**Background**

Owners of in-ground pools want the floor cleaned while the filter pump runs, without a second pump or any electricity in the water. We need the head of a suction pool cleaner. It hangs on the pool's suction hose, crawls over the floor and sends dirt straight to the filter. We plan 30,000 a year.

**Goals**

- Clean a path 305 mm wide and travel at least 1.2 m a minute.
- Run on 6 m³ of water an hour with no more than 22 kPa of suction at the head.
- Pass leaves, and grit up to 7 mm.
- Change heading by itself at least every two minutes, by unequal amounts, so that it does not repeat one track. Turning against the hose takes up to 0.8 N m.
- Come away from walls and rounded corners without help.
- Let the owner clear the moving parts in the water path without tools.

**Constraints**

- The only energy is the suction in the hose.
- The hose connection takes a standard 1 1/2 inch pool hose cuff, 38 mm in the bore.
- The head, with its hose connection, fits within 340 mm wide, 250 mm long and 200 mm high, and weighs at most 1.6 kg.
- It bears a pull of 150 N on the hose, and 50 N up or down on its front end.
- It lives in chlorinated water with sand in it, and in sunlight when stored. It must not mark plaster, tile or vinyl liner.
- Factory cost: 25 euros at most, without the hose.

---

**What the water has to do**

The flow must drive the head, steer it and still carry dirt. In a 32 mm bore, 6 m³/h runs at 2.1 m/s, fast enough to lift grit. If the mouth is blocked, 22 kPa on its 84 by 61 mm opening pulls the head down with 113 N. With 14 N of weight, the floor contacts must bear about 127 N. The other cases are 150 N on the hose, 0.8 N m at the stem and 50 N on the nose.

**A rocking arch as the only motor**

A turbine with driven wheels would run smoothly, but its blades close up toward the hub, where leaves and 7 mm grit lodge. A pulsing rubber tube passes dirt, but it wears and offers no shaft for steering. I choose an arched oscillator in a chamber open to the floor. The flow draws one lip to the wall, that side shuts, the other opens, and the arch swings back.

It swings 13 degrees each way. At mid-swing about 8 mm is open beside each lip, and at the end of a stroke about 17 mm on the open side. The arch is 56 mm wide in a 60 mm chamber, so that sand does not bind it. Loose acetal seals in its edges close the 2 mm gaps. I expect 500 beats a minute and 0.1 N m; both need a tank test.

The arch is ABS, keyed to an acetal sleeve on a 6 mm stainless shaft. Full suction on its 67 by 56 mm plan is 83 N. Taken at the arch's middle, over an 82 mm span, that gives 74 MPa, against the 205 MPa proof stress of annealed 316.

**Steps from slanted fingers**

Each blow at a stroke's end pulls the head down. Twenty-eight soft fingers lean 29 degrees with their tips to the rear, so sinking pushes the head forward. A sink of 1 mm gives at most 1/tan 29° = 1.8 mm; I count on 1.5 mm. A thousand strokes a minute then make 1.5 m.

The fingers are one piece with a TPU shoe, which also protects the liner. Eight fingers stand inside the outer rows and leave an open lane from the front to the mouth. Thin tabs hang 0.8 mm above the floor and fold back over leaves. Two hinged flaps, with more tabs between them, close most of the rear.

**Turning against the hose**

A fixed fin or an off-centre hose costs less, but gives one steady curve. I take steering from the oscillator through a ratchet. Of each beat's two 26 degree strokes one drives, and gains one tooth of 15 degrees, so the drum makes 21 rpm.

Three stages, 38/12 × 38/11 × 62/11, slow this 61.7 times to a ring called the space gear. It has two sectors of inside teeth, 22 and 12. Through a planet gear they turn the 44-tooth foot of the stem by 180 and 98 degrees. One turn begins every 89 seconds, and between turns the hose untwists.

The ratio to the stem is 40, so 0.8 N m needs 0.02 N m at the drum without losses. At 45% efficiency it needs 0.045 N m, about half of what I expect from the oscillator. The clutch's sloping hooks should let go at 0.08 to 0.16 N m if the train jams. In the upper part of that range the oscillator, at 0.1 N m, would stall first, so this too needs a test. The bevel pinion's teeth, at an estimated 48 MPa for 0.045 N m, would bear 85 MPa at 0.08, above acetal's yield of about 65. Hooks and notches must slope more, so that friction spreads the limit less, and the pawls' stiffness be matched to them by test, to let go between 0.045 and 0.06 N m.

**Gears beside the chamber**

Stacked between chamber and stem, the 39 mm first wheel would raise the head from 176 to about 215 mm, over the limit. So the first stages stand in a bay beside the chamber, and a bevel pair carries the motion to the ring round the outlet.

The gears are acetal, which hardly swells. The drum is nylon, so that unlike plastics rub at pawls and finger. Nylon grows in water, so its pinion is moulded 2% small. Backlash and deep, rounded roots leave room for sand. Water lubricates plain bearings throughout; rolling bearings would rust or fill with grit.

**The hose's pull**

The stem's toothed foot is trapped under an acetal support plate, held to the housing by four 2.9 mm screws. A straight pull of 150 N puts about 45 N on each of the two rear screws and 30 N on each of the others; every screw has about 6.5 mm of thread in the plastic. The hood's snap tabs stay out of this path. Radial slots centre the plate while acetal and ASA shrink differently.

The stem's seat tapers from 38.6 to 38.1 mm, so a standard cuff wedges on it. Our own soft cuff adds a bead for the pull and twelve ribs for the torque: 0.8 N m at 19 mm is 42 N, or 3.5 N a rib. It is welded to a bought corrugated hose. There are no cables.

**Walls and corners**

A horseshoe arm with a TPU bumper reaches ahead of the hood. Its pivot lies below its nose, so a push on the bumper lifts it up to 20 degrees and it rides up a wall's rounded foot. At that stop, 50 N upward at its front edge acts about 167 mm from the pivot, 4.2 N m on each ear. A flange and a spar lead this into the shell, at an estimated 25 MPa.

Two brass slugs of 92 g each lie low on the housing's floor, 85 mm to each side, so that the head lands on its shoe.

**Thirty thousand a year at 25 euros**

Twenty-four kinds of piece are moulded. If a tool costs 10,000 euros on average, that is 2.70 euros a head over three years. Cut metal gears need less tooling, but five of them at 3 euros would take 15 of the 25.

Housing, hood and arm are ASA, for sunlight. Moulding asks for draft, walls of 2.5 to 3 mm and rounded inside corners. The pivot holes lie across the draw and are drilled. One flap serves both sides. Only the three shafts are turned, the weights are sawn from bar, and most joints snap.

**Assembly and clearing**

The oscillator, with its seals, goes up into the chamber and is held against its saddles until the shaft is in. Ratchet finger, drum and clutch follow, then the sleeve, one plug, the shaft and the other plug. Next come the drive gears, the ring and stem gears, and the plate. Weights, flaps and shoe are fitted before the hood, which carries the arm. Clip and hose come last.

To clear it, the owner pulls off the cuff and clip and unsnaps the hood. Each shaft plug has a lever that turns out of a notch. Plug, shaft and sleeve draw out sideways, and the oscillator drops through the mouth.

**Check against the brief**

- Path 305 mm: the shoe covers 305 mm; whether it cleans the full width is to be tested.
- Travel 1.2 m a minute: to be tested; estimate 1.5.
- 6 m³/h within 22 kPa: to be tested.
- Leaves and 7 mm grit: to be tested. The narrowest way, beside each lip, is about 8 mm at mid-swing. A lip shuts one side at each stroke's end, so a piece may wait half a beat. Above the arch, in about 69 by 60 mm, the water averages 0.4 m/s, but a 7 mm stone sinks at about 0.5; if the pulses don't lift it out, the chamber must narrow there.
- New heading every two minutes: 89 seconds if the beat is 500 a minute; to be tested.
- Turning at 0.8 N m: to be tested. The bevel pinion's teeth are the weak spot, at an estimated 48 MPa.
- Walls: to be tested. Where the bumper grips a square wall the arm does not lift, and the head waits for its next turn.
- Clearing without tools: the layout allows it; the forces to free the cuff and the hood are to be tested. The sleeve ends 3 mm inside the wall: it must slide out when the head is tipped, or get an end to grip.
- 38 mm cuff: met, with 0.1 to 0.6 mm of interference on the diameter; its grip is to be tested.
- Size: met, 305 by about 218 by 176 mm.
- Mass 1.6 kg: estimate 1.4 kg, to be weighed.
- Hose pull of 150 N and nose load of 50 N: to be tested.
- Water, sand, sunlight and marking: to be tested. Chlorine attacks acetal and nylon and can leach zinc from brass, so their grades must be settled by soaking before release. The drum's mesh is looser dry than soaked.
- 25 euros: not costed; material, machine time, tools, bought parts and assembly have yet to be summed. Moulded gears, snap joints and the shared flap serve it.

design.py (build123d, millimetres) builds the pieces and their assembly, and ends with product, the parts list, where each made piece names the folder of its shop programs. Its other words: bodies: what moves as one, the first standing still; joins: how the copies of a body hold; joints: a tree, each at 0 in the pose drawn; holds_by: the pair that keeps a setting, or hand, or load; stops: copies that meet at the end of a range; couples: gears, screws, belts and cables; order: each copy with the way it comes from, and how far; show: about six seconds of the product at work; planet: wheels on a carrier; bends: pressed aside as the other moves; yearly: how many are made in a year; spec: the ratings, loads, sizes and flows of such a product. Part 1 of 2:

FILE: design.py
"""Suction pool cleaner head: water rocks an oscillator, slanted fingers turn the shaking into steps, and a gear train steers against the hose."""

import functools
import math

from build123d import *


# The head travels toward -x. The hose stem stands on the z axis; the gear bay lies on the +y side.
WALL = 2.5
CORNER_R, ROOT_R = WALL / 2, 1  # inside corners between walls, and the roots of ribs
DRAFT = 1
FINE_DRAFT = 0.6  # ribs, bores and the chamber's cheeks
SHUT_OFF = 4  # edges along which the mould's halves shut on each other lean so far
GATE_ROOM = 0.8  # left free for the vestige of a gate
CHAMFER = 0.5  # on the ends of metal pieces
PLAY = 0.2  # running clearance of moulded pieces, on the diameter for shafts

# Footprint: the outline of the hood's skirt, which housing and shoe follow
FRONT_X, REAR_X = -93.5, 50
FRONT_Y, REAR_Y = 103, 145.8  # half widths at the sharp corners
END_BOW = 230
FRONT_R, REAR_R = 22, 12

# Shoe
SOLE_Z, SOLE_T = 11.8, 2.7
FLOOR_Z = SOLE_Z + SOLE_T  # underside of the housing
DECK_Z = FLOOR_Z + 3  # top of the housing's floor; the hood stands here
RIM_Z, RIM_W, RIM_EDGE = (13, 19), 6.5, 1.2
FLANGE_W = 2.2  # of the housing, under the shoe's lip
HOUSING_GATE_W = 14  # on the flange's rear edge, where the shoe's groove has a pocket for it
ROOT_Z, FINGER_LEAN, TAB_LEAN, WIDE_TAB_LEAN = 13.5, 29, 13, 21
FINGER = [(ROOT_Z, 8.6, 8.4), (10.5, 7, 7.6), (2.4, 6.8, 7.2), (0.8, 8.6, 8.4), (0, 8.4, 8.2)]  # height, length, width: a slim shank on a flared foot
FINGER_PITCH, FINGER_ROWS = 13.3, 10
FIRST_ROW_X, FINGER_OUT = -90, 2.5  # roots of the outer fingers
FUNNEL_Y = (86, 74, 62, 50)  # in every second row an inner finger lines the open lane to the mouth
TAB_T, TAB_PITCH, TAB_SLIT, TAB_COUNT = (2.2, 1.2), 12.1, 1.4, 7  # thickness at root and tip
TAB_CLEAR = 0.8  # the tabs carry no weight: they sweep the floor when the fingers give, and fold back over leaves
WIDE_TABS = [(51, 71.5), (73, 94)]
STUD_D, STUD_BARB = 5, 0.8  # soft studs button the sole to the housing
STUDS = [(x, side * y) for x, y in ((-58, 40), (-1, 62), (2, 112), (40, 40)) for side in (1, -1)]
CORNER_PAD, CORNER_PAD_AT = (1.4, 7, 2.4), 152  # a small pad on each front corner of the rim

# Flaps: hinged skirts that close the suction channel at the rear
FLAP_X, FLAP_Y, FLAP_PIN_D, FLAP_PIN_L = 18, (44, 110), 3, 5
FLAP_T, FLAP_SLOPE, FLAP_RAKE, FLAP_LIFT = 2.4, 45, 6, 20
FLAP_L = (FLOOR_Z - FLAP_T / 2) / math.sin(math.radians(FLAP_SLOPE))
FLAP_HEEL, FLAP_ROOM = 5, 3.2  # the heel ahead of the rod, and the blade's room on each side of it

# Hood
TILT = 7  # the arm and the tiers under it rise toward the front
HOOD_WALL = 2.5
REAR_DRAFT = 2.5
# levels: height at the rear, tilt, front x, half widths at front and rear, bow, front radius, rear radius
SHOULDER = [(22.5, 0, -93.3, 102.8, 145.6, 230, 22, 12), (25, 0.5, -92.3, 100.4, 145.3, 240, 22, 11.5), (29.5, 3.4, -88.7, 90.5, 145.2, 360, 24, 10.5), (33.5, TILT, -84, 78, 145.6, 1500, 26, 9)]
TIERS = [(37, TILT, -81, 73.5, 141.5, 1500, 26, 8), (53, TILT, -80.3, 72.5, 140.5, 1500, 26, 8)]
TIER_TOP = (71, TILT, -76.5, 58, 108, 1500, 26, 8)
TIER_SETBACK = 5
STEP_BLEND, EDGE_BLEND = (0.2, 0.07), (0.1, 0.05)  # the two creases under the arm are rounded over these shares of the faces below and above
CROWN_NOSE_X, CROWN_NOSE_R, CROWN_SIDE_R = -73, 30, 210
CROWN_Y, CROWN_Z, CROWN_DRAFT = 73.5, 50, 1.5  # half width at the rear, where its wall starts
CROWN_FLANK_R, CROWN_NOSE_TURN = 70, 15  # the flank lies between nose and side
DOME_TOP, DOME_X, DOME_ARCH_R, DOME_LONG_R = 133.5, 100, 92, 850
DOME_STATIONS = (-90, -40, 10, 60)
CROWN_EDGE, ARCH_EDGE = 4.5, 1.2
COLLAR_D, COLLAR_Z, COLLAR_BLEND, COLLAR_EDGE = 47.5, 134, 2.6, 0.9
TAIL_WAY_Y, TAIL_WAY_Z, TAIL_WAY_LEAN = (75.2, 86), 29.5, (3, 40)  # slots for the arm's ears, open to the rear; their front leans, below and above the pivot
VENT_X, VENT_D = -57, 1.8
SHAFT_RIB_T, SHAFT_RIB_GAP = 1.5, 0.5  # a rib stands behind each gear shaft and keeps it in
HOOD_TABS = [(FRONT_X, -46), (FRONT_X, 46), (REAR_X, -90), (REAR_X, 90)]
HOOD_TAB_W, BARB, HOOD_TAB_FREE = 14, 1.2, 70  # the skirt can spring inward over the free width
HOOD_TAB_TIP, HOOD_TAB_LEAD = 9.5, 1.5  # height of the tip, and the lead-in on each side of it
FENCE_H, FENCE_T, FENCE_LEAD = 3, 2.1, 1.2  # on the housing, inside the skirt

# Arm, in its own frame: x = 0 at its rear ends, z = 0 at its lower edge
ARM_AT = (37, 0, 56.5)
ARM_OUTER = [(0, 144), (-60, 145), (-175, 82), (-244, 64)]  # poles of one half of each outline
ARM_INNER = [(0, 77.5), (-68, 68), (-82, 68), (-170, 19)]
ARM_H, ARM_EDGE, ARM_WALL = 41, 3, 3
ARM_CREST = [(0, ARM_EDGE), (0.09, 13), (0.62, 36), (1, ARM_H)]  # poles of the section: share of the band's width, height
ARM_LIP_H, ARM_LIP_IN = 10, (2, 5.5)  # inner wall: depth, and lean at the rear and at the nose
ARM_STATIONS = 25
GILLS, GILL_DEPTH = 5, 1.9
# corners of the first and last gill, as (share of the way round, share of the band): upper front, upper rear, lower front, lower rear
GILL_FIRST = [(0.204, 0.51), (0.183, 0.44), (0.176, 0.05), (0.157, 0.09)]
GILL_LAST = [(0.037, 0.45), (0.023, 0.39), (0.046, 0.05), (0.025, 0.09)]
PIVOT_X, PIVOT_H, PIVOT_D, SNAP_D = -14, 5, 11.8, 10.5  # well below the nose, so that a push on the bumper lifts it
SNAP_WEB, SNAP_SLOT, SNAP_BARB, SNAP_BARB_W = 4, 0.8, 0.55, 4.4
EAR_Y, EAR_T, EAR_X = 76.2, 4, (-39, -27)  # its front edge at the spar and at the pivot
SPAR_X, SPAR_T = -125, 2.2  # a web runs forward from each ear and leads its moment into the shell
EAR_FLANGE = (85, -14)  # the end wall runs on down the ear as a flange, from this y to this height
TAIL_X, TAIL_L = (-12, -2.6), 31  # the tip of the tail under each ear
ARM_LIFT, END_WALL_Y = 20, (112, 139, 146)
RIB_T = 1.5
ARM_ROOT_R = (0.5, ARM_WALL / 4)  # at the roots of the shallow end walls, and of ears, spars and ribs
ARM_RIBS, REST_RIB = [0.5], 0.21
BUMPER_T, BUMPER_GAP, BUMPER_TOP, BUMPER_END = 2.6, 0.1, 0.19, -125
BUMPER_LIP, BUMPER_DROP = 1.9, 1.4  # how far it reaches in under the arm's edge and hangs below it
PEG_D, PEG_BAND, PEGS_AT = 4, 0.11, [0.28, 0.39, 0.5, 0.61, 0.72]

# Ballast: low on the housing's floor, between two snap hooks each, so that the head hangs level and lands on its shoe
WEIGHT_D, WEIGHT_L, WEIGHT_AT = 25, 22, (-28, 85)
CLASP_T, CLASP_W, CLASP_BARB, CLASP_LEAD, CLASP_WINDOW = 2.2, 11, 0.8, 3, 4

# Stem, clip and hose. The stem's seat wedges into the 38 mm bore of a standard 1 1/2 inch pool hose cuff over its whole length.
STEM_D, STEM_BORE, STEM_TOP = 38, 32, 166
SEAT_D, SEAT_Z = 38.6, 152.5  # the wide end of the seat's taper
BARB_Z, BARB_DEPTH, BARB_SHOULDER = (155, 158), 0.8, 0.5  # a bead in the cuff snaps in under this shoulder and takes the pull
FLUTES, FLUTE_W, FLUTE_DEPTH, FLUTE_Z = 12, 2.4, 0.7, 159  # ribs in the cuff lie in these and take the steering torque
STEM_JOURNAL_D, STEM_PLAY = 38.7, 0.35  # in the support plate
CLIP_D, CLIP_H, CLIP_GAP, GROOVE = 42, 3.9, 3, 0.5
CLIP_Z = COLLAR_Z + 0.5
CUFF_Z, CUFF_SEAT, CUFF_TOP = 151, 165, 176
CUFF_D, CUFF_STRETCH = (41.2, 45.3, 45.6), 1.04  # at foot, crease and rim; its lower bore is moulded so much smaller than the stem
HOSE_D, HOSE_ROOT, HOSE_BORE, HOSE_PITCH = 42, 39.2, 38, 4.6
HOSE_BEND_R, HOSE_HEADING, HOSE_STRAIGHT, HOSE_RIBS = 65, -45, 2, 17

# Oscillator and chamber
OSC_X, OSC_Z, OSC_W, SWING = -10, 62, 56, 13
ARCH_R, ARCH_DROP, ARCH_LEG, ARCH_SKIN, SLOT_W = 31, 37, 3, 1.7, 3.2
LIP_OUT, LIP_H, BOSS_D = 2.6, 3, 17.5
SLOT_DEPTH, SLOT_DRAFT = OSC_W / 2 - 1.25, 0.85
SEAL_T, SEAL_W, SEAL_BAR = 1.8, 26.5, 0.4
LONG_SEAL, SHORT_SEAL = (2, 110), (116, 178)  # degrees round the arch
CHAMBER_Y, THRUST_GAP = 30, 0.7  # half width at the pivot, and the oscillator's end play on each side
CHAMBER_KNEE, CHAMBER_TOP, CHAMBER_NOSE = 42, 92.8, -32.6
TURRET_R, TURRET_Z, OUTLET_D = 31, 100, 36.4
BAY_Y, BAY_X, BAY_TOP = (52.6, 56.5), (-36, 35), 94  # the outer bearing wall, at its foot
BAY_EAVES, BAY_WEB_T, BAY_WEB_TOP = (55, 64), 2.6, 46
FLOOR_RIBS_X, FLOOR_RIBS_Y = (-68, -46, -10, 30), (-100, -70, -25, 25, 70, 100)
FLOOR_RIB_T, FLOOR_RIB_H = 2.1, 24  # they carry the suction on the mouth out to the fingers
FLOOR_RIB_RUN = (20, 28)  # their ends slope back so far at the front and at the sides, to clear the hood
SADDLE_X, SADDLE_T, SADDLE_Y, CRADLE_T, NEST_GAP = 5.5, 2.2, 28.2, 3, 0.4  # seats in which oscillator and drum lie until their shaft is in
OSC_SHAFT_D, PLUG_D, PLUG_FLANGE, PLUG_NOSE = 6, 14, 1.6, 0.6  # the nose is the thrust face for drum and sleeve
LEVER_L, LEVER_W, KEEPER_AT, KEEPER_T, KEEPER_OUT = 20, 7, 16, 2.4, 6  # each plug's lever turns down into a notched rib
SLEEVE_AF, JOURNAL_D, KEY_AF = 10.7, 10.5, 9  # the long hexagon at its small end, the journal, the clutch's hexagon

# Clutch and ratchet. The 26 degree stroke gains one tooth of 15; of the 5.5 to spare at each end, play and wind-up take 3.8 at most.
RATCHET_TEETH, RATCHET_R, RATCHET_DEPTH = 24, 17.5, 1
RATCHET_PITCH = 360 / RATCHET_TEETH
DRUM_Y, DRUM_NECK_D, DRUM_NECK_Y, DRUM_HUB_D, DRUM_END = (36.9, 40), 15, 45.2, 9.4, 52.9
NOTCH_R, NOTCH_DEPTH, NOTCH_SLOPE, NOTCH_LAND = (10.4, 15.4), 0.9, 20, 1.8  # the face teeth; slope from the axis and lands in degrees
PAWL_R, PAWL_T, PAWL_Y, PAWLS = (10.9, 14.9), 1.2, 35.1, 3
PAWL_SPAN, PAWL_HEEL, SPOKE_W, PAWL_BLEND = 92, 11, 4.2, 1.2  # degrees from hook to spoke and behind the hook
CLUTCH_HUB_R, CLUTCH_Y, KEY_Y = 7.2, (32.65, 38), 33.9  # the hexagon starts at KEY_Y
CATCH_AT, CATCH_LEAF, CATCH_FOOT, CATCH_Y = 172, 1.3, (3.4, 12), (35.4, 40.4)  # the ratchet finger
CATCH_HEAD, HOOK_T, HOOK_BARB, HOOK_Z = 2, 1.1, 0.6, FLOOR_Z + 1.7  # its hook snaps into the housing's floor
PAWL_PRELOAD, CATCH_PRELOAD = 0.7, 0.45  # they are moulded so far into the roots of the teeth

# Gear train: 38/12 x 38/11 x 62/11 = 61.7 to the space gear, then 68/44 up to the stem, 40 to 1 in all. At 500 beats a minute the
# drum makes 21 rpm and the stem 0.5 rpm; it turns 180 and 98 degrees by turns, beginning every 89 seconds
MODULE, BEVEL_MODULE, PRESSURE, SHIFT, DEDENDUM, BACKLASH = 1, 1.25, 20, 0.3, 1.4, 0.24
ROOT_ROUND, CROWN_ROOT_R = 0.6, 0.5  # depth, in modules, of the full round between two teeth, and the root radius at the crown teeth's heel
DRUM_PINION, SHORT_WHEEL, SHORT_PINION, LONG_WHEEL, BEVEL_PINION, CROWN_TEETH = 12, 38, 11, 38, 11, 62
NYLON_SWELL = 1.02  # the drum grows so much in the pool; its pinion is moulded so much smaller, and soaks to size
RING, PLANET, SUN = 68, 12, 44
SECTOR_BACKLASH, SUN_BACKLASH = 0.2, 0.22  # the sectors' teeth are thin, to enter easily, and the sun's, to leave the stem its play
SECTORS = [(-2, 22), (32, 12)]  # first tooth and count: the steering programme, a long turn and a short one
TONGUE_TEETH, TONGUE_T, TONGUE_SLIT = 8, 2.6, 1  # each first tooth stands on a tongue of the rim, so many pitches long, which gives way tip to tip
SECOND_TOOTH_RELIEF = 0.3
FIRST_STAGE, SECOND_STAGE = (47, 51.8), (41.2, 46)  # y of the faces
LONG_AT = (0, 88.5)
GEAR_SHAFT_D, SHAFT_TIP_D, PILLAR_Y = 5, 4, (37.2, 40.6)
HUB_D, HUB_END, WEB_T, END_PLAY = 8.4, 52.8, 2.2, 1.2
RING_R, GEAR_TOP, WASHER_T = 39.2, 107, 1
PLANET_AT, POST_D = 180, 5.2
SOCKETS_AT, SOCKET_R, SOCKET_D, SOCKET_PILOT = [60, 140, 220, 300], 27, 7.4, 1
PILOTS_AT, PILOT_PLAY, PLATE_ROOM = [60, 300], 0.15, 0.8  # these two bosses and the planet's post lie in radial slots; the other bosses are clear all round
PLATE_Z, PLATE_COLLAR = GEAR_TOP + 0.25, 5
SCREW_D, SCREW_L, SCREW_HEAD, SCREW_PILOT, SCREW_CLEAR = 2.9, 9.5, (5.5, 2.4), 2.3, 3.5


def tan(degrees):
    return math.tan(math.radians(degrees))


def around(radius, degrees, centre=(0, 0)):
    return Vector(centre[0] + radius * math.cos(math.radians(degrees)), centre[1] + radius * math.sin(math.radians(degrees)))


def heading(a, b):
    return math.degrees(math.atan2(b[1] - a[1], b[0] - a[0]))


def crossing(a, ra, b, rb, side):
    """The point that lies ra from a and rb from b, to the left (1) or right (-1) of the line."""
    d = math.dist(a[:2], b[:2])
    return tuple(around(ra, heading(a, b) + side * math.degrees(math.acos((ra * ra + d * d - rb * rb) / (2 * ra * d))), a))[:2]


def arc(centre, radius, start, end):
    return Edge.make_three_point_arc(*(around(radius, a, centre) for a in (start, (start + end) / 2, end)))


def closed(edges):
    """A wire through these edges, with straight lines across the gaps."""
    out = []
    for a, b in zip(edges, edges[1:] + edges[:1]):
        out += [a] + ([Edge.make_line(a @ 1, b @ 0)] if (a @ 1 - b @ 0).length > 1e-5 else [])
    return Wire(out)


def lifted(shape, z):
    return shape.moved(Location((0, 0, z)))


def tapered(x, y, z, draft=FINE_DRAFT):
    """A block between two x, two y and two z that narrows from the first z toward the second."""
    k = abs(z[1] - z[0]) * tan(draft)
    x, y = sorted(x), sorted(y)
    return Solid.make_loft([Wire.make_polygon([(x[0] + d, y[0] + d, h), (x[1] - d, y[0] + d, h), (x[1] - d, y[1] - d, h), (x[0] + d, y[1] - d, h)]) for h, d in zip(z, (0, k))], ruled=True)


def turned(points, at=(0, 0)):
    """The solid that a profile of (radius, z) sweeps round an upright axis."""
    return Solid.revolve(Face(Wire.make_polygon([(r, 0, z) for r, z in points])), 360, Axis.Z).moved(Location((*at[:2], 0)))


def pin(d, z, at=(0, 0), draft=0):
    """A round pin of diameter d at the first z, which narrows toward the second."""
    return turned([(0, z[0]), (d / 2, z[0]), (d / 2 - abs(z[1] - z[0]) * tan(draft), z[1]), (0, z[1])], at)


def stub(d, root, tip, at):
    """A straight post with a lead-in at its tip."""
    lead = math.copysign(0.4, tip - root)
    return turned([(0, root), (d / 2, root), (d / 2, tip - lead), (d / 2 - 0.4, tip), (0, tip)], at)


def across(x, z):
    """Places a piece with its own z along the head's y, on the axis through x and z; its own y points down."""
    return Location((x, 0, z), (-90, 0, 0))


def hexagon(flats, z, radius=0):
    outline = Wire.make_polygon([around(flats / math.sqrt(3), 60 * k) for k in range(6)])
    return lifted(outline.fillet_2d(radius, outline.vertices()) if radius else outline, z)


def corners(shape, inside=True):
    """The sharp inside, or outside, edges of a shape."""
    found, seen = ShapeList(), {}
    for face in shape.faces():
        for edge in face.edges():
            normal = face.normal_at(edge @ 0.5) if edge.length > 0.1 else None
            if normal and edge in seen and normal.get_angle(seen[edge]) > 20 and (normal.cross(edge % 0.5).dot(seen[edge]) > 0) == inside:
                found.append(edge)
            seen[edge] = normal
    return found


# ---------------------------------------------------------------- outlines

def end_centre(front, front_y, rear, rear_y, bow):
    return crossing((front, front_y), bow, (rear, rear_y), bow, -1)


def plan(front, front_y, rear, rear_y, bow, front_r, rear_r, inset=0):
    """A trapezoid with bowed ends and round corners."""
    cx, cy = end_centre(front, front_y, rear, rear_y, bow)
    a, b = [(x, cy + math.sqrt((bow - r) ** 2 - (x - cx) ** 2)) for x, r in ((rear - rear_r, rear_r), (front + front_r, front_r))]
    ta, tb = heading((cx, cy), a), heading((cx, cy), b)
    half = [(a, rear_r, 0, ta), ((cx, cy), bow, ta, tb), (b, front_r, tb, 180)]
    other = [((c[0], -c[1]), r, -end, -start) for c, r, start, end in half[::-1]]
    return closed([arc(c, r - inset, start, end) for c, r, start, end in half + other])


def footprint(inset, z):
    return lifted(plan(FRONT_X, FRONT_Y, REAR_X, REAR_Y, END_BOW, FRONT_R, REAR_R, inset), z)


def end_y(x, inset):
    """Half width of the footprint at x."""
    cx, cy = end_centre(FRONT_X, FRONT_Y, REAR_X, REAR_Y, END_BOW)
    return cy + math.sqrt((END_BOW - inset) ** 2 - (x - cx) ** 2)


def slab(inset, z, draft=0):
    return Solid.make_loft([footprint(inset, z[0]), footprint(inset + abs(z[1] - z[0]) * tan(draft), z[1])], ruled=True) if draft else Solid.extrude(Face(footprint(inset, z[0])), (0, 0, z[1] - z[0]))


def rear_at(z):
    return REAR_X - (z - DECK_Z) * tan(REAR_DRAFT)


# ---------------------------------------------------------------- places that follow from the sizes

CORNER_Y = end_y(FRONT_X + FRONT_R, FRONT_R)
ARM_PLACE = Location(ARM_AT, (0, TILT, 0))
PIVOT = (ARM_PLACE * Location((PIVOT_X, 0, PIVOT_H))).position
TIER_H = (TIER_TOP[0] - ARM_AT[2]) * math.cos(math.radians(TILT)) + (rear_at(TIER_TOP[0]) - ARM_AT[0]) * math.sin(math.radians(TILT))  # the top tier, in the arm's frame
SPAR_H = TIER_H + 1
TAIL_TIP = PIVOT + Vector(TAIL_X[0] - PIVOT_X, 0, -TAIL_L).rotate(Axis.Y, TILT + ARM_LIFT)  # with the arm up
SNAP_Y = TAIL_WAY_Y[0] - (PIVOT.Z - TAIL_WAY_Z) * tan(DRAFT) - HOOD_WALL - 0.6
OSC_PLACE = across(OSC_X, OSC_Z)
LIP = Vector(ARCH_R + LIP_OUT, ARCH_DROP + ARCH_LEG).rotate(Axis.Z, -SWING)  # where a lip strikes the chamber
CHAMBER_X, STRIKE_Z = LIP.X, OSC_Z - LIP.Y
SEAL_R, SEAL_Y, THRUST_Y = ARCH_R - ARCH_SKIN - SLOT_W / 2, CHAMBER_Y, CHAMBER_Y - THRUST_GAP
CATCH_X = OSC_X + around(RATCHET_R - RATCHET_DEPTH, CATCH_AT).X
CATCH_BACK_X, CATCH_Z, HOOK_X = CATCH_X - (CATCH_LEAF + CATCH_FOOT[0]) / 2, DECK_Z + CATCH_FOOT[1], CATCH_X + 4
SHORT_AT = crossing((OSC_X, OSC_Z), MODULE * (DRUM_PINION + SHORT_WHEEL) / 2, LONG_AT, MODULE * (SHORT_PINION + LONG_WHEEL) / 2, -1)
DRUM_MESH, SHORT_MESH = -heading((OSC_X, OSC_Z), SHORT_AT), -heading(SHORT_AT, LONG_AT)
BEVEL_R, BEVEL_TOE = BEVEL_MODULE * CROWN_TEETH / 2, 33
RIM_R, RING_FLOOR = MODULE * (RING / 2 + SHIFT + DEDENDUM), TURRET_Z - 0.6
PLANET_XY = tuple(around(MODULE * (SUN + PLANET) / 2, PLANET_AT))[:2]
SPIGOT_Z, GROOVE_Z = TURRET_Z - 7, (CLIP_Z, CLIP_Z + 2.4)
SOCKETS, SOCKET_TOP = [tuple(around(SOCKET_R, angle))[:2] for angle in SOCKETS_AT], PLATE_Z + SOCKET_PILOT
SHAFT_TIP_L, LONG_SHAFT_L, SHORT_SHAFT_L = 2.6, 29, 21.5  # the gear shafts are plain and stand out of the bay wall, to be drawn once the hood is off
LONG_SHAFT_Y, SHORT_SHAFT_Y = CHAMBER_Y + (OSC_Z - LONG_AT[1] + 2) * tan(FINE_DRAFT) + WALL - SHAFT_TIP_L, PILLAR_Y[1] - (SHORT_AT[1] - 2 - FLOOR_Z) * tan(FINE_DRAFT) - SHAFT_TIP_L
SHORT_GEAR_Y, LONG_GEAR_Y = (SHORT_SHAFT_Y + SHAFT_TIP_L + 0.1, HUB_END), (BEVEL_TOE, HUB_END + 0.3)
PLUGS_Y = (-CHAMBER_Y - WALL - 0.08, BAY_Y[1] - (OSC_Z - FLOOR_Z) * tan(FINE_DRAFT) + 0.08)
PLUG_DEPTH, OSC_SHAFT_L = 3.8, 95.5
SLEEVE_Y = (-THRUST_Y, CLUTCH_Y[1])


# ---------------------------------------------------------------- hood

def level(row, inset, drop, setback=0):
    z, tilt, front, front_y, rear_y, bow, front_r, rear_r = row
    outline = plan((front - rear_at(z)) / math.cos(math.radians(tilt)), front_y, -setback, rear_y, bow, front_r, rear_r, inset)
    return outline.moved(Location((rear_at(z), 0, z - drop), (0, tilt, 0)))


def shield(inset):
    """Plan of the crown: a nose, two flanks and two long sides, all tangent, and a straight rear."""
    nose = (CROWN_NOSE_X + CROWN_NOSE_R, 0)
    flank = tuple(around(CROWN_NOSE_R - CROWN_FLANK_R, 180 - CROWN_NOSE_TURN, nose))[:2]
    rear = rear_at(CROWN_Z) - 2
    side = crossing(flank, CROWN_SIDE_R - CROWN_FLANK_R, (rear, CROWN_Y), CROWN_SIDE_R, -1)
    t0, t1, t2 = math.degrees(math.acos((rear - inset - side[0]) / (CROWN_SIDE_R - inset))), heading(side, flank), heading(flank, nose)
    half = [(side, CROWN_SIDE_R, t0, t1), (flank, CROWN_FLANK_R, t1, t2)]
    other = [((c[0], -c[1]), r, -end, -start) for c, r, start, end in half[::-1]]
    return closed([arc(c, r - inset, start, end) for c, r, start, end in half + [(nose, CROWN_NOSE_R, t2, 360 - t2)] + other])


def crown(inset):
    low, high = CROWN_Z - inset, DOME_TOP + 5
    arches = [closed([arc((0, DOME_TOP - DOME_ARCH_R - (x - DOME_X) ** 2 / (2 * DOME_LONG_R)), DOME_ARCH_R - inset, 20, 160), Edge.make_line((-DOME_ARCH_R, 0), (DOME_ARCH_R, 0))]) for x in DOME_STATIONS]
    with BuildPart() as part:
        add(Solid.make_loft([lifted(shield(inset + (z - CROWN_Z) * tan(CROWN_DRAFT)), z) for z in (low, high)], ruled=True))
        add(Solid.make_loft([Plane.YZ.offset(x) * arch for x, arch in zip(DOME_STATIONS, arches)]), mode=Mode.INTERSECT)
        top = part.faces().sort_by(Axis.Z)[-1]
        fillet([e for e in top.edges() if e.bounding_box().size.X > 5], CROWN_EDGE - inset)
        fillet([e for e in part.faces().sort_by(Axis.X)[-1].edges() if e.bounding_box().max.Z > CROWN_Z + 1], ARCH_EDGE)
    return part.part


def tail_way(side, inset):
    """The slot for one of the arm's ears."""
    knee = PIVOT.Z - inset / 2

    def ring(z):
        front = TAIL_TIP.X - (min(z, knee) - TAIL_TIP.Z) * tan(TAIL_WAY_LEAN[0]) - max(z - knee, 0) * tan(TAIL_WAY_LEAN[1]) - inset
        k = (z - TAIL_WAY_Z) * tan(DRAFT) + inset
        inner, outer = side * (TAIL_WAY_Y[0] - k), side * (TAIL_WAY_Y[1] + k)
        return Wire.make_polygon([(front, inner, z), (REAR_X + 5, inner, z), (REAR_X + 5, outer, z), (front, outer, z)])
    way = Solid.make_loft([ring(TAIL_WAY_Z - inset), ring(knee), ring(TIER_TOP[0] + 10)], ruled=True)
    return way.fillet(ROOT_R + inset, [e for e in way.edges() if (e @ 0.5).X < REAR_X and abs((e @ 0.5).Z - knee) > 1 and (e @ 0.5).Z < TIER_TOP[0] + 9])


def between(a, b, share):
    return [between(u, v, share) for u, v in zip(a, b)] if isinstance(a, (tuple, list)) else a + (b - a) * share


def round_crease(before, crease, after, shares):
    """Three levels that round a crease; they reach these shares of the way to its neighbours."""
    start, end = between(crease, before, shares[0]), between(crease, after, shares[1])
    return [level(*sizes) for sizes in (start, between(crease, between(start, end, 0.5), 0.5), end)]


def crown_foot():
    """The blend between the crown and the top tier, under the arm."""
    top = Face(level(TIER_TOP, 0.3, 0, TIER_SETBACK))
    plane = Plane(top.center(), z_dir=(tan(TILT), 0, 1))
    with BuildPart() as foot:
        add(crown(0))
        add(plane * tapered((-REAR_Y, REAR_Y), (-REAR_Y, REAR_Y), (-1, 0), 0))
        fillet([e for e in corners(foot.part) if abs(plane.to_local_coords(e @ 0.5).Z) < 0.1], CORNER_R)
        add(Solid.extrude(lifted(top, -0.5), (0, 0, 3)), mode=Mode.INTERSECT)
        add([tail_way(side, 0.2) for side in (1, -1)], mode=Mode.SUBTRACT)
    return foot.part


@functools.cache
def hood_body(inset):
    """The hood as a solid; with an inset, the room inside it, which runs on below the skirt."""
    drop = inset / 2
    base = footprint(inset - drop * tan(2), DECK_Z - drop)
    shoulder = [level(row, inset, drop) for row in SHOULDER]
    rows = [(row, inset, drop, 0) for row in (SHOULDER[-1], *TIERS)] + [(TIER_TOP, inset * 0.6, inset, TIER_SETBACK)]
    step, edge, top = round_crease(*rows[:3], STEP_BLEND), round_crease(*rows[1:], EDGE_BLEND), level(*rows[-1])
    bands = [Solid.make_loft(wires, ruled=len(wires) == 2) for wires in ([base, shoulder[0]], shoulder, [shoulder[-1], step[0]], step, [step[-1], edge[0]], edge, [edge[-1], top])]
    sides = [f for band in bands for f in band.faces() if len(f.edges()) == 4]
    with BuildPart() as body:
        add(Solid(Shell(sides + [Face(base), Face(top)])))
        if inset:
            fillet(body.faces().sort_by(Axis.Z)[-1].edges(), CORNER_R)
        add([tail_way(side, inset) for side in (1, -1)], mode=Mode.SUBTRACT)
        add(crown(inset))
        if inset:  # round both slots, from their rim in the top tier on down the rear wall
            fillet([e for e in corners(body.part, inside=False) if 0 < abs((e @ 0.5).Y) - CROWN_Y < 20 and (e @ 0.5).Z > TIER_TOP[0] and (e @ 0.5).X > 0], ROOT_R)
        else:
            add(crown_foot())
    return body.part


def hood_tab(x, y):
    """A snap tab under the skirt, with its barb below the housing's flange and a lead-in on three sides."""
    out, catch, half, top = math.copysign(1, x), FLOOR_Z - 0.1, HOOD_TAB_W / 2, DECK_Z + 0.5
    profile = [(-0.2, top), (-0.2, catch), (BARB, catch), (BARB, catch - 0.6), (-0.8, HOOD_TAB_TIP), (-2, HOOD_TAB_TIP), (-2.2, top)]
    face = [(half - (DECK_Z - z) * tan(SHUT_OFF), z) for z in (top, SOLE_Z)] + [(half - HOOD_TAB_LEAD, HOOD_TAB_TIP)]
    blank = Solid.extrude(Face(Wire.make_polygon([(x + out * d, y - HOOD_TAB_W, z) for d, z in profile])), (0, 2 * HOOD_TAB_W, 0))
    return blank & Solid.extrude(Face(Wire.make_polygon([(x - 3, y + v, z) for v, z in face + [(-v, z) for v, z in face[::-1]]])), (6, 0, 0))


def shaft_rib(at, end):
    """Hangs from the dome to just below the gear shaft that ends at that y."""
    x, z = at
    return tapered((x - SHAFT_RIB_T / 2, x + SHAFT_RIB_T / 2), (end + SHAFT_RIB_GAP, end + 9), (z - GEAR_SHAFT_D / 2, DOME_TOP), -0.5) & hood_body(HOOD_WALL / 2)


def make_hood(drilled=True):
    bore = SEAT_D / 2 + 0.3
    with BuildPart() as hood:
        add(hood_body(0))
        add(pin(COLLAR_D, (COLLAR_Z, DOME_TOP - 12), draft=-2))
        fillet([e for e in hood.edges() if abs(math.hypot((e @ 0.5).X, (e @ 0.5).Y) - COLLAR_D / 2) < 1 and e.geom_type == GeomType.BSPLINE], COLLAR_BLEND)
        fillet(hood.faces().sort_by(Axis.Z)[-1].edges(), COLLAR_EDGE)
        add(hood_body(HOOD_WALL), mode=Mode.SUBTRACT)
        room = pin(COLLAR_D - 2 * HOOD_WALL + 0.4, (COLLAR_Z - HOOD_WALL, PLATE_Z), draft=-2)
        add(room.fillet(CORNER_R, room.edges().sort_by(Axis.Z)[-1:]), mode=Mode.SUBTRACT)
        add(pin(2 * bore, (COLLAR_Z - 5, COLLAR_Z + 1)), mode=Mode.SUBTRACT)
        add([shaft_rib(SHORT_AT, SHORT_SHAFT_Y + SHORT_SHAFT_L), shaft_rib(LONG_AT, LONG_SHAFT_Y + LONG_SHAFT_L)])
        add(pin(VENT_D, (DOME_TOP - 12, DOME_TOP - 22), (VENT_X, 0), DRAFT), mode=Mode.SUBTRACT)
        if drilled:
            add(pin(PIVOT_D + PLAY, (-EAR_Y, EAR_Y)).moved(across(PIVOT.X, PIVOT.Z)), mode=Mode.SUBTRACT)
        add([hood_tab(x, y) for x, y in HOOD_TABS])
    return hood.part


# ---------------------------------------------------------------- arm and bumper

@functools.cache
def horseshoes():
    return [Edge.make_bezier(*[(x, -y) for x, y in poles], *poles[::-1]) for poles in (ARM_OUTER, ARM_INNER)]


def station(t):
    """At share t of the way round the arm: its outer edge, the way across the band, and the band's width."""
    outer, inner = (curve @ t for curve in horseshoes())
    return outer, (inner - outer).normalized(), (inner - outer).length


def crest(width, share, off=0):
    """(across, height) of the arm's skin at that share of the band, moved outward by off."""
    curve = lambda k: [sum(math.comb(3, i) * k**i * (1 - k) ** (3 - i) * p[j] for i, p in enumerate(ARM_CREST)) * (width, 1)[j] for j in (0, 1)]
    low, high = 0, 1
    for _ in range(40):
        low, high = ((low + high) / 2, high) if curve((low + high) / 2)[0] < share * width else (low, (low + high) / 2)
    (s, h), (s1, h1) = curve(low), curve(low + 1e-6)
    step = math.hypot(s1 - s, h1 - h)
    return s - off * (h1 - h) / step, h + off * (s1 - s) / step


def on_arm(t, share, off=0):
    outer, way, width = station(t)
    s, h = crest(width, share, off)
    return outer + way * s + Vector(0, 0, h)


def crest_run(width, start, end, off):
    return [crest(width, start + (end - start) * (k / 6) ** 1.3, off) for k in range(7)]


def lip_lean(t):
    return ARM_LIP_IN[0] + (ARM_LIP_IN[1] - ARM_LIP_IN[0]) * math.sin(math.pi * t) ** 2


def sweep_round(section, start=0.0, end=1.0, count=ARM_STATIONS):
    """Lofts a section round the arm. Each run of the section is two ends of a line, three poles of a rounding or seven points of a curve; straight lines join them."""
    wires = []
    for k in range(count):
        t = start + (end - start) * k / (count - 1)
        outer, way, width = station(t)
        runs = [[outer + way * s + Vector(0, 0, h) for s, h in run] for run in section(t, width)]
        wires.append(closed([Edge.make_spline(r, parameters=list(range(len(r)))) if len(r) > 3 else Edge.make_bezier(*r) if len(r) == 3 else Edge.make_line(*r) for r in runs]))
    return Solid.make_loft(wires)


def arm_section(t, width):
    skin, under = crest_run(width, 0.012, 0.98, 0), crest_run(width, 0.04, 0.955, -ARM_WALL)[::-1]
    foot, lean = ARM_H - ARM_LIP_H, lip_lean(t)
    heel, corner = (width + lean - ARM_WALL, foot), crest(width, 0.975, -ARM_WALL)
    return [[(ARM_EDGE, 0), (0, 0), (0, ARM_EDGE - 0.3)], [(0, ARM_EDGE - 0.3), (0, ARM_EDGE + 0.2), skin[0]], skin, [skin[-1], (width, ARM_H), (width + lean * 0.13, ARM_H - 1.3)],
            [(width + lean, foot), heel], [between(corner, heel, 0.2), corner, under[0]], under, [(ARM_EDGE + 1.2, 0), (ARM_EDGE, 0)]]


@functools.cache
def arm_room():
    """All that lies under the middle of the arm's wall."""
    def section(t, width):
        foot = width + lip_lean(t) - ARM_WALL / 2
        return [crest_run(width, 0.025, 0.98, -ARM_WALL / 2), [(foot, ARM_H - ARM_LIP_H + 0.4), (foot - 0.8, -4)], [(1.6, -4), (1.6, ARM_EDGE - 1)]]
    return sweep_round(section)


def gill(k, side, sunk=0):
    """The wedge that is cut for one gill; sunk through the wall, it is the pad that keeps the wall even behind it."""
    corners = [[a + (b - a) * k / (GILLS - 1) for a, b in zip(p, q)] for p, q in zip(GILL_FIRST, GILL_LAST)]
    wires = []
    for f in (0, 0.25, 0.5, 0.75, 1):
        spots = [[a + (b - a) * f for a, b in zip(corners[i], corners[i + 2])] for i in (0, 1)]
        front, rear = (on_arm(*spot) for spot in spots)
        normal, along = on_arm(*spots[1], 1) - rear, (rear - front).normalized()
        up = (Vector(0, 0, 1) - station(spots[1][0])[1] * (0.9 * f - 0.3)).normalized()
        up = up / up.dot(normal)
        floor = rear - along * 1.3 - up * GILL_DEPTH
        points = [p - normal * sunk for p in (front + (front - floor) * 0.2, floor, rear + (rear - floor) * 0.6, front + up * 2)]
        wires.append(Wire.make_polygon([(p.X, -side * p.Y, p.Z) for p in points]))
    return Solid.make_loft(wires)


def rib(t, foot):
    outer, way, width = station(t)
    return tapered((ARM_EDGE + 3, width - 6), (-RIB_T / 2, RIB_T / 2), (foot, ARM_H), -0.5).moved(Location(outer, (0, 0, heading((0, 0), tuple(way)))))


def ear(side):
    """Carries the pivot, and runs on down as the tail that stops the arm."""
    tip = PIVOT_H - TAIL_L
    outline = [(EAR_X[0] - 1, ARM_H), (EAR_X[0], SPAR_H), (EAR_X[1], PIVOT_H), (TAIL_X[0], tip), (TAIL_X[1], tip), (-ARM_WALL / 2, ARM_H)]
    thin = (TAIL_L + SNAP_D / 2) * tan(FINE_DRAFT)
    blank = Solid.extrude(Face(Wire.make_polygon([(x, side * (EAR_Y - 1), z) for x, z in outline])), (0, side * (EAR_T + 2), 0))
    return blank & tapered((EAR_X[0] - 2, ARM_WALL), (side * (EAR_Y + thin), side * (EAR_Y + EAR_T - thin)), (tip, ARM_H), -FINE_DRAFT)


def spar(side):
    y = side * (EAR_Y + EAR_T / 2)
    return tapered((SPAR_X, EAR_X[1]), (y - SPAR_T / 2, y + SPAR_T / 2), (SPAR_H, ARM_H), -0.5)


END_WALL_H = PIVOT_H + (TIER_H - PIVOT_H - PIVOT_X * math.sin(math.radians(ARM_LIFT))) / math.cos(math.radians(ARM_LIFT)) + 1.5  # clears the top tier when the arm is up
END_WALL = [(EAR_Y + 1.6, END_WALL_H), (END_WALL_Y[0], END_WALL_H), (END_WALL_Y[1], 2), (END_WALL_Y[2], 2)]  # its lower edge, as (y, z)
END_WALL_TOP = [(END_WALL_Y[2], ARM_H + 2), (END_WALL[0][0] - (ARM_H + 2 - END_WALL_H) * tan(SHUT_OFF), ARM_H + 2)]  # its inner edge leans


def ear_flange(side):
    (y, tip), root = EAR_FLANGE, END_WALL_H + 0.5
    outline = [(END_WALL[0][0] + 0.4, tip), (EAR_Y + EAR_T - 0.8, tip), (y, TIER_H), (y + 0.8, root), (END_WALL[0][0], root)]
    blank = Solid.extrude(Face(Wire.make_polygon([(1, side * v, z) for v, z in outline])), (-6, 0, 0))
    return blank & tapered((-ARM_WALL - 0.3, -0.6), (-REAR_Y, REAR_Y), (root, tip))


def make_arm(drilled=True):
    with BuildPart() as inside:
        for side in (1, -1):
            add([ear(side), spar(side)])
            add(Solid.extrude(Face(Wire.make_polygon([(1, side * y, z) for y, z in END_WALL + END_WALL_TOP])), (-6, 0, 0)) & tapered((-ARM_WALL, 10), (-REAR_Y - RIM_W, REAR_Y + RIM_W), (0, ARM_H + 2), -DRAFT))
        for t in ARM_RIBS:
            add([rib(share, TIER_H + 4) for share in {t, 1 - t}])
        add([rib(share, TIER_H) for share in (REST_RIB, 1 - REST_RIB)])
        add(arm_room(), mode=Mode.INTERSECT)
    with BuildPart() as arm:
        add(sweep_round(arm_section))
        add(inside.part)
        add([ear(side).split(Plane.XY.offset(ARM_H - ARM_LIP_H + 0.5), Keep.BOTTOM) for side in (1, -1)])
        for radius, shortest in zip(ARM_ROOT_R, (60, 25)):  # the end walls' long roots first
            fillet([e for e in corners(arm.part) if shortest < e.length < ARM_OUTER[0][1]], radius)
        add([gill(k, side, ARM_WALL - 0.4) for k in range(GILLS) for side in (1, -1)])
        add([ear_flange(side) for side in (1, -1)])
        add([gill(k, side) for k in range(GILLS) for side in (1, -1)], mode=Mode.SUBTRACT)
        split(bisect_by=Plane((-0.1, 0, 0), z_dir=(1, 0, tan(DRAFT))), keep=Keep.BOTTOM)
        if drilled:
            add(pin(SNAP_D + 0.1, (-EAR_Y - EAR_T - 2, EAR_Y + EAR_T + 2)).moved(across(PIVOT_X, PIVOT_H)), mode=Mode.SUBTRACT)
        add([pin(PEG_D, (ARM_EDGE - 1, ARM_H), tuple(on_arm(t, PEG_BAND))) for t in PEGS_AT], mode=Mode.SUBTRACT)
    return arm.part


def bumper_section(t, width):
    g, out = BUMPER_GAP, BUMPER_GAP + BUMPER_T
    inner, outer = crest_run(width, 0.012, BUMPER_TOP, g), crest_run(width, 0.012, BUMPER_TOP - 0.022, out - 0.3)[::-1]
    return [[(BUMPER_LIP, -g), (-g - 0.1, 0.1), (-g, ARM_EDGE - 0.3)], [(-g, ARM_EDGE - 0.3), (-g, ARM_EDGE + 0.25), inner[0]], inner, [inner[-1], crest(width, BUMPER_TOP + 0.003, out - 0.3), outer[0]], outer,
            [outer[-1], (-out, ARM_EDGE + 0.9), (-out, ARM_EDGE - 0.8)], [(-out, ARM_EDGE - 0.8), (-out + 0.3, -BUMPER_DROP), (BUMPER_LIP, -BUMPER_DROP)]]


def make_bumper():
    with BuildPart() as bumper:
        add(sweep_round(bumper_section, 0.22, 0.78, 17))
        split(bisect_by=Plane.YZ.offset(BUMPER_END), keep=Keep.BOTTOM)
        for t in PEGS_AT:
            top = on_arm(t, PEG_BAND)
            add(pin(PEG_D + 0.06, (ARM_EDGE + 1, ARM_H), tuple(top)).split(Plane(on_arm(t, PEG_BAND, BUMPER_T / 2), z_dir=on_arm(t, PEG_BAND, 1) - top), Keep.BOTTOM))
    return bumper.part


def make_arm_snap():
    """A pin with a solid web and two barbed tongues, pushed from inside the hood through the arm's ear."""
    r, neck, shoulder, grip = PIVOT_D / 2, SNAP_D / 2, EAR_Y - PLAY - SNAP_Y, EAR_Y + EAR_T + PLAY - SNAP_Y
    barb, end, standing = neck + SNAP_BARB, grip + 3, (Align.CENTER, Align.CENTER, Align.MIN)
    with BuildPart() as snap:
        add(turned([(0, -2), (r + 1.1, -2), (r + 1.1, 0), (r, 0), (r, shoulder), (neck, shoulder), (neck, end - 0.6), (neck - 0.6, end), (0, end)]))
        with Locations((neck + 1, 0), (-neck - 1, 0)):
            Box(2, PIVOT_D, shoulder, align=standing, mode=Mode.SUBTRACT)
        add(turned([(0, grip), (barb, grip), (barb, grip + 0.6), (neck - 0.6, end), (0, end)]) & tapered((-r, r), (-SNAP_BARB_W / 2, SNAP_BARB_W / 2), (grip, end), 0))
        with GridLocations(SNAP_WEB + SNAP_SLOT, 0, 2, 1):
            Box(SNAP_SLOT, 2 * PIVOT_D, end, align=standing, mode=Mode.SUBTRACT)
    return snap.part


def make_weight():
    """A sawn slug."""
    with BuildPart() as weight:
        Cylinder(WEIGHT_D / 2, WEIGHT_L, align=(Align.CENTER, Align.CENTER, Align.MIN))
    return weight.part


# ---------------------------------------------------------------- shoe and flaps

def finger_roots():
    """A row along each end of the sole, and a funnel of inner fingers; the front stays open to the mouth."""
    rows = [FIRST_ROW_X + row * FINGER_PITCH for row in range(FINGER_ROWS)]
    outer = [(x, end_y(x, -FINGER_OUT) - (2 if x == FIRST_ROW_X else 0)) for x in rows]
    return [(x, side * y) for x, y in outer + list(zip(rows[1::2], FUNNEL_Y)) for side in (1, -1)]


def finger():
    """A tread with its tip to the rear. In 75 Shore A the 28 of them sink 1 mm under a pulse of suction, and step 1.5 mm."""
    return Solid.make_loft([Wire([Edge.make_ellipse(length / 2, width / 2)]).moved(Location(((ROOT_Z - z) * tan(FINGER_LEAN), 0, z))) for z, length, width in FINGER], ruled=True)


def tabs():
    small = [((k - TAB_COUNT / 2) * TAB_PITCH + TAB_SLIT / 2, (k + 1 - TAB_COUNT / 2) * TAB_PITCH - TAB_SLIT / 2) for k in range(TAB_COUNT)]
    wide = WIDE_TABS + [(-b, -a) for a, b in WIDE_TABS]
    front = [(FRONT_X - RIM_W + 0.5, a, b, lean) for spans, lean in ((small, TAB_LEAN), (wide, WIDE_TAB_LEAN)) for a, b in spans]
    rear = [(REAR_X - 6, a, b, TAB_LEAN) for a, b in small]
    corner = lambda y: FRONT_R + RIM_W - math.sqrt((FRONT_R + RIM_W) ** 2 - max(abs(y) - CORNER_Y, 0) ** 2)  # the outermost follow the rim round
    ring = lambda x, a, b, lean, t, z: Wire.make_polygon([(x + corner(y) + d + (ROOT_Z - z) * tan(lean), y, z) for y, d in ((a, 0), (a, t), (b, t), (b, 0))])
    return [Solid.make_loft([ring(*tab, t, z) for t, z in zip(TAB_T, (ROOT_Z, TAB_CLEAR))], ruled=True) for tab in front + rear]


def flap_rod(side, d, extra=0):
    return pin(d, (side * (FLAP_Y[0] - FLAP_PIN_L - extra), side * (FLAP_Y[1] + FLAP_PIN_L + extra))).moved(across(FLAP_X, FLOOR_Z))


def tab_slot(x, y, outside, z):
    out = math.copysign(1, x)
    return tapered((x - out * (HOOD_WALL + BARB), x + out * outside), (y - HOOD_TAB_W / 2 - 0.3, y + HOOD_TAB_W / 2 + 0.3), z, 0)

def make_shoe():
    raised = FLAP_SLOPE - FLAP_LIFT
    window = (SOLE_T + FLAP_T / 2 / math.cos(math.radians(raised))) / tan(raised)  # its rear edge stops the flap
    with BuildPart() as shoe:
        add(slab(-RIM_W, RIM_Z))
        fillet(shoe.faces().sort_by(Axis.Z)[-1].edges(), RIM_EDGE)
        add(Solid.make_loft([footprint(-FLANGE_W, SOLE_Z), footprint(-FLANGE_W - 1.2, RIM_Z[0] + 0.2)], ruled=True))
        with Locations([Location(around(FRONT_R + RIM_W - 0.2, side * CORNER_PAD_AT, (FRONT_X + FRONT_R, side * CORNER_Y)) + Vector(0, 0, RIM_Z[0]), (0, 0, side * CORNER_PAD_AT)) for side in (1, -1)]):
            Box(*CORNER_PAD, align=(Align.CENTER, Align.CENTER, Align.MIN))
        add(slab(-PLAY, (FLOOR_Z, RIM_Z[1])), mode=Mode.SUBTRACT)
        add(slab(-FLANGE_W, (FLOOR_Z, DECK_Z)), mode=Mode.SUBTRACT)
        add(tapered((REAR_X, REAR_X + FLANGE_W + GATE_ROOM), (-HOUSING_GATE_W / 2 - 1, HOUSING_GATE_W / 2 + 1), (FLOOR_Z, DECK_Z), 0), mode=Mode.SUBTRACT)
        r, head = STUD_D / 2, DECK_Z + PLAY
        add([turned([(0, FLOOR_Z), (r, FLOOR_Z), (r, head), (r + STUD_BARB, head), (r - 0.8, head + 3), (0, head + 3)], at) for at in STUDS])
        add([finger().moved(Location((x, y, 0))) for x, y in finger_roots()] + tabs())
        # the mouth, and windows for the flaps and the hood's tabs
        add(tapered((OSC_X - CHAMBER_X - 1, OSC_X + CHAMBER_X + 1), (-CHAMBER_Y - 1.5, CHAMBER_Y + 1.5), (SOLE_Z, FLOOR_Z), 0), mode=Mode.SUBTRACT)
        for side in (1, -1):
            add(tapered((FLAP_X - FLAP_ROOM, FLAP_X + window), (side * (FLAP_Y[0] - 0.3), side * (FLAP_Y[1] + 0.3)), (SOLE_Z, FLOOR_Z), 0), mode=Mode.SUBTRACT)
            add(flap_rod(side, FLAP_PIN_D + 0.3, GATE_ROOM), mode=Mode.SUBTRACT)
        add([tab_slot(x, y, BARB + 0.4, (SOLE_Z, FLOOR_Z)) for x, y in HOOD_TABS], mode=Mode.SUBTRACT)
    return shoe.part


def make_flap():
    """A blade with a heel on a rod, drawn flat."""
    with BuildPart() as flap:
        with BuildSketch(Plane.XZ.offset(-FLAP_Y[0])):
            with Locations(((FLAP_L - FLAP_HEEL) / 2, 0)):
                SlotCenterToCenter(FLAP_L + FLAP_HEEL, FLAP_T)
        extrude(amount=FLAP_Y[0] - FLAP_Y[1])
        split(bisect_by=Plane((FLAP_L / 2, FLAP_Y[1], 0), z_dir=(FLAP_RAKE, FLAP_L / 2, 0)), keep=Keep.BOTTOM)
        fillet(flap.faces().sort_by(Axis.Y)[0].edges(), FLAP_T / 4)
        add(flap_rod(1, FLAP_PIN_D).moved(Location((-FLAP_X, 0, -FLOOR_Z))))
    return flap.part


# ---------------------------------------------------------------- gear housing

def cheek(z):
    """Half width inside the chamber."""
    return CHAMBER_Y + (OSC_Z - z) * tan(FINE_DRAFT)


def chamber(inset):
    """The tower round the oscillator with the turret on it; with an inset, the room inside, whose corners are round."""
    def ring(z, front=None):
        half, y = CHAMBER_X + WALL - inset + (STRIKE_Z - z) * tan(FINE_DRAFT), cheek(z) + WALL - inset
        front = OSC_X - half if front is None else front
        return Wire.make_polygon([(front, -y, z), (OSC_X + half, -y, z), (OSC_X + half, y, z), (front, y, z)])
    with BuildPart() as tower:
        add(Solid.make_loft([ring(FLOOR_Z - inset), ring(CHAMBER_KNEE), ring(CHAMBER_TOP - inset, CHAMBER_NOSE + inset * 0.6)], ruled=True))
        if inset:
            fillet([e for e in corners(tower.part, inside=False) if (e @ 0.5).Z > FLOOR_Z and abs((e @ 0.5).Z - CHAMBER_KNEE) > 1], ROOT_R)
        add(pin(2 * (TURRET_R - inset), (CHAMBER_TOP - inset - 0.5, TURRET_Z - inset), draft=FINE_DRAFT))
        if inset:
            fillet(tower.edges().sort_by(Axis.Z)[-1], CORNER_R)
    return tower.part


def shaft_holes():
    """(x, z, diameter, from y, to y) of each bore across the housing."""
    through, inner = BAY_Y[1] + 1, CHAMBER_Y - 2
    return [(OSC_X, OSC_Z, PLUG_D, -CHAMBER_Y - 5, -inner), (OSC_X, OSC_Z, PLUG_D, BAY_Y[0] - 1, through), (OSC_X, OSC_Z, JOURNAL_D + 0.5, inner, BAY_Y[0]),
            (*LONG_AT, GEAR_SHAFT_D - 0.08, BAY_Y[0] - 1, through), (*LONG_AT, SHAFT_TIP_D - 0.04, inner, BAY_Y[0]),
            (*SHORT_AT, GEAR_SHAFT_D - 0.08, BAY_Y[0] - 1, through), (*SHORT_AT, SHAFT_TIP_D - 0.04, PILLAR_Y[0] - 1, BAY_Y[0])]


def catch_foot(grow=0):
    return tapered((CATCH_BACK_X - grow, CATCH_BACK_X + CATCH_FOOT[0] + grow), (CATCH_Y[0] - grow, CATCH_Y[1] + grow), (CATCH_Z, DECK_Z + 0.5 - 10 * grow))


def hook_way(reach, top):
    """The slot for the ratchet finger's hook in the floor, or the recess for its barb."""
    return tapered((HOOK_X - HOOK_BARB - PLAY, HOOK_X + HOOK_T + reach), (CATCH_Y[0] - PLAY, CATCH_Y[1] + PLAY), (FLOOR_Z, top), 0)


def flap_pocket(side, grow=0):
    """Room for a flap's heel; its roof is the flap's lower stop."""
    roof = FLOOR_Z + FLAP_HEEL * math.sin(math.radians(FLAP_SLOPE)) + FLAP_T / 2
    pocket = tapered((FLAP_X - FLAP_HEEL - FLAP_T - grow, FLAP_X + FLAP_ROOM + grow), (side * (FLAP_Y[0] - 0.8 - 1.2 * grow), side * (FLAP_Y[1] + 0.8 + grow)), (FLOOR_Z, roof + grow), DRAFT)
    return pocket.fillet(ROOT_R + grow, pocket.edges().group_by(Axis.Z)[-1].filter_by(Axis.Y))


def keeper(face):
    """A rib on the wall under a plug whose flange lies at that y, with a notch for the plug's lever."""
    out, x = math.copysign(1, face), OSC_X + KEEPER_AT
    rib = tapered((x - KEEPER_T / 2, x + KEEPER_T / 2), (face - out * 1.5, face + out * KEEPER_OUT), (FLOOR_Z, OSC_Z + LEVER_W / 2 + 1))
    return rib - tapered((x - KEEPER_T, x + KEEPER_T), (face - out * 2, face + out * (PLUG_FLANGE + 0.05)), (OSC_Z - LEVER_W / 2, BAY_TOP), -FINE_DRAFT)


def nest(d):
    """Room for a round part of that diameter on the oscillator's axis."""
    return pin(d + 2 * NEST_GAP, (-BAY_Y[1], BAY_Y[1])).moved(OSC_PLACE)


def saddles():
    """Two ribs on each cheek take the oscillator's bosses."""
    return [tapered((x - SADDLE_T / 2, x + SADDLE_T / 2), (side * SADDLE_Y, side * (CHAMBER_Y + 1)), (CHAMBER_TOP - 1, OSC_Z + BOSS_D / 3)) - nest(BOSS_D - 0.9)
            for x in (OSC_X - SADDLE_X, OSC_X + SADDLE_X) for side in (1, -1)]


def cradle():
    """Takes the drum's neck, in the bay."""
    middle = (DRUM_Y[1] + DRUM_NECK_Y) / 2
    return tapered((OSC_X - DRUM_NECK_D / 2 - 1, OSC_X + DRUM_NECK_D / 2 + 1), (middle - CRADLE_T / 2, middle + CRADLE_T / 2), (FLOOR_Z, OSC_Z - DRUM_NECK_D / 4)) - nest(DRUM_NECK_D)


CLASPS = [Location((WEIGHT_AT[0], side * WEIGHT_AT[1], 0), (0, 0, turn)) for side in (1, -1) for turn in (0, 180)]
CLASP_Z = DECK_Z + WEIGHT_L + 0.3


def clasp():
    """Half of a weight's seat, about the weight's axis: a snap hook, and a fin at right angles to it."""
    r, top = WEIGHT_D / 2, CLASP_Z + CLASP_LEAD
    profile = [(r + 0.3, DECK_Z), (r + 0.02, CLASP_Z), (r - CLASP_BARB, CLASP_Z), (r - CLASP_BARB, CLASP_Z + 0.5), (r + 0.8, top), (r + CLASP_T - 0.3, top), (r + 0.3 + CLASP_T, DECK_Z)]
    hook = Solid.extrude(Face(Wire.make_polygon([(x, -CLASP_W, z) for x, z in profile])), (0, 2 * CLASP_W, 0)) & tapered((0, WEIGHT_D), (-CLASP_W / 2, CLASP_W / 2), (DECK_Z, top), SHUT_OFF)
    return [hook, tapered((-FLOOR_RIB_T / 2, FLOOR_RIB_T / 2), (r + 0.05, r + WALL), (DECK_Z, DECK_Z + WEIGHT_L / 2))]


def clasp_window():
    """In the floor under a hook's barb."""
    return tapered((WEIGHT_D / 2 - CLASP_WINDOW, WEIGHT_D / 2 + 0.3), (-CLASP_W / 2, CLASP_W / 2), (FLOOR_Z, DECK_Z), 0)


def housing_walls():
    """The chamber, and beside it the gear bay: an outer bearing wall, two webs, a pillar for the short shaft and the drum's cradle."""
    top = [(BAY_X[0], FLOOR_Z), (BAY_X[0] + 1, BAY_EAVES[0]), (LONG_AT[0] - 6, BAY_TOP), (LONG_AT[0] + 6, BAY_TOP), (BAY_X[1] - 1, BAY_EAVES[1]), (BAY_X[1], FLOOR_Z)]
    with BuildPart() as walls:
        add(chamber(0))
        add(tapered((BAY_X[0] - 2, BAY_X[1] + 2), BAY_Y, (FLOOR_Z, BAY_TOP)) & Solid.extrude(Face(Wire.make_polygon([(x, BAY_Y[0] - 1, z) for x, z in top])), (0, 6, 0)))
        add([tapered((x - BAY_WEB_T / 2, x + BAY_WEB_T / 2), (CHAMBER_Y + 1, BAY_Y[0] + 2), (FLOOR_Z, BAY_WEB_TOP)) for x in (BAY_X[0] + 4, BAY_X[1] - 4)])
        add(tapered((SHORT_AT[0] - 5.8, SHORT_AT[0] + 7), PILLAR_Y, (FLOOR_Z, SHORT_AT[1] + 5)))
        add(tapered((SHORT_AT[0] + 4, SHORT_AT[0] + 7), (CHAMBER_Y + 0.6, PILLAR_Y[1] - 1), (FLOOR_Z, SHORT_AT[1] + 5)))
        add([keeper(face) for face in PLUGS_Y])
        fillet([e for e in corners(walls.part) if e.bounding_box().min.Z < DECK_Z], CORNER_R)
        add(cradle())
    return walls.part


def floor_ribs(walls, inset):
    """A grid on the floor round those walls: a block with sloping sides, less its cells, whose corners are round."""
    top, half, (front, sides) = DECK_Z + FLOOR_RIB_H, FLOOR_RIB_T / 2, FLOOR_RIB_RUN
    span, z = (-2 * REAR_Y, 2 * REAR_Y), (DECK_Z, top + 1)
    with BuildPart() as cells:
        add(tapered((FRONT_X, REAR_X + 1), (-REAR_Y, REAR_Y), (DECK_Z, top + 0.3), 0))
        add([tapered((x - half, x + half), span, z) for x in FLOOR_RIBS_X] + [tapered(span, (y - half, y + half), z) for y in FLOOR_RIBS_Y], mode=Mode.SUBTRACT)
        add(tapered((BAY_X[0] + 4, BAY_X[1] - 4), (CHAMBER_Y, BAY_Y[0] + 1), (DECK_Z, top + 0.3), 0))
        add(walls, mode=Mode.SUBTRACT)
    with BuildPart() as ribs:
        add(Solid.make_loft([footprint(inset, DECK_Z), lifted(plan(FRONT_X + front, end_y(FRONT_X + front, 0) - sides, REAR_X - WALL, REAR_Y - sides, END_BOW, FRONT_R, REAR_R, inset), top)], ruled=True))
        add([cell.fillet(ROOT_R, [e for e in corners(cell, inside=False) if (e @ 0.5).Z < top]) for cell in cells.solids()], mode=Mode.SUBTRACT)
        room = (TAIL_WAY_Y[0] - HOOD_WALL - 1, TAIL_WAY_Y[1] + HOOD_WALL + 1)  # under the hood's slots
        add([tapered((0, REAR_X), [side * y for y in room], (TAIL_WAY_Z - HOOD_WALL - 1, OSC_Z), -DRAFT) for side in (1, -1)], mode=Mode.SUBTRACT)
    return ribs.part
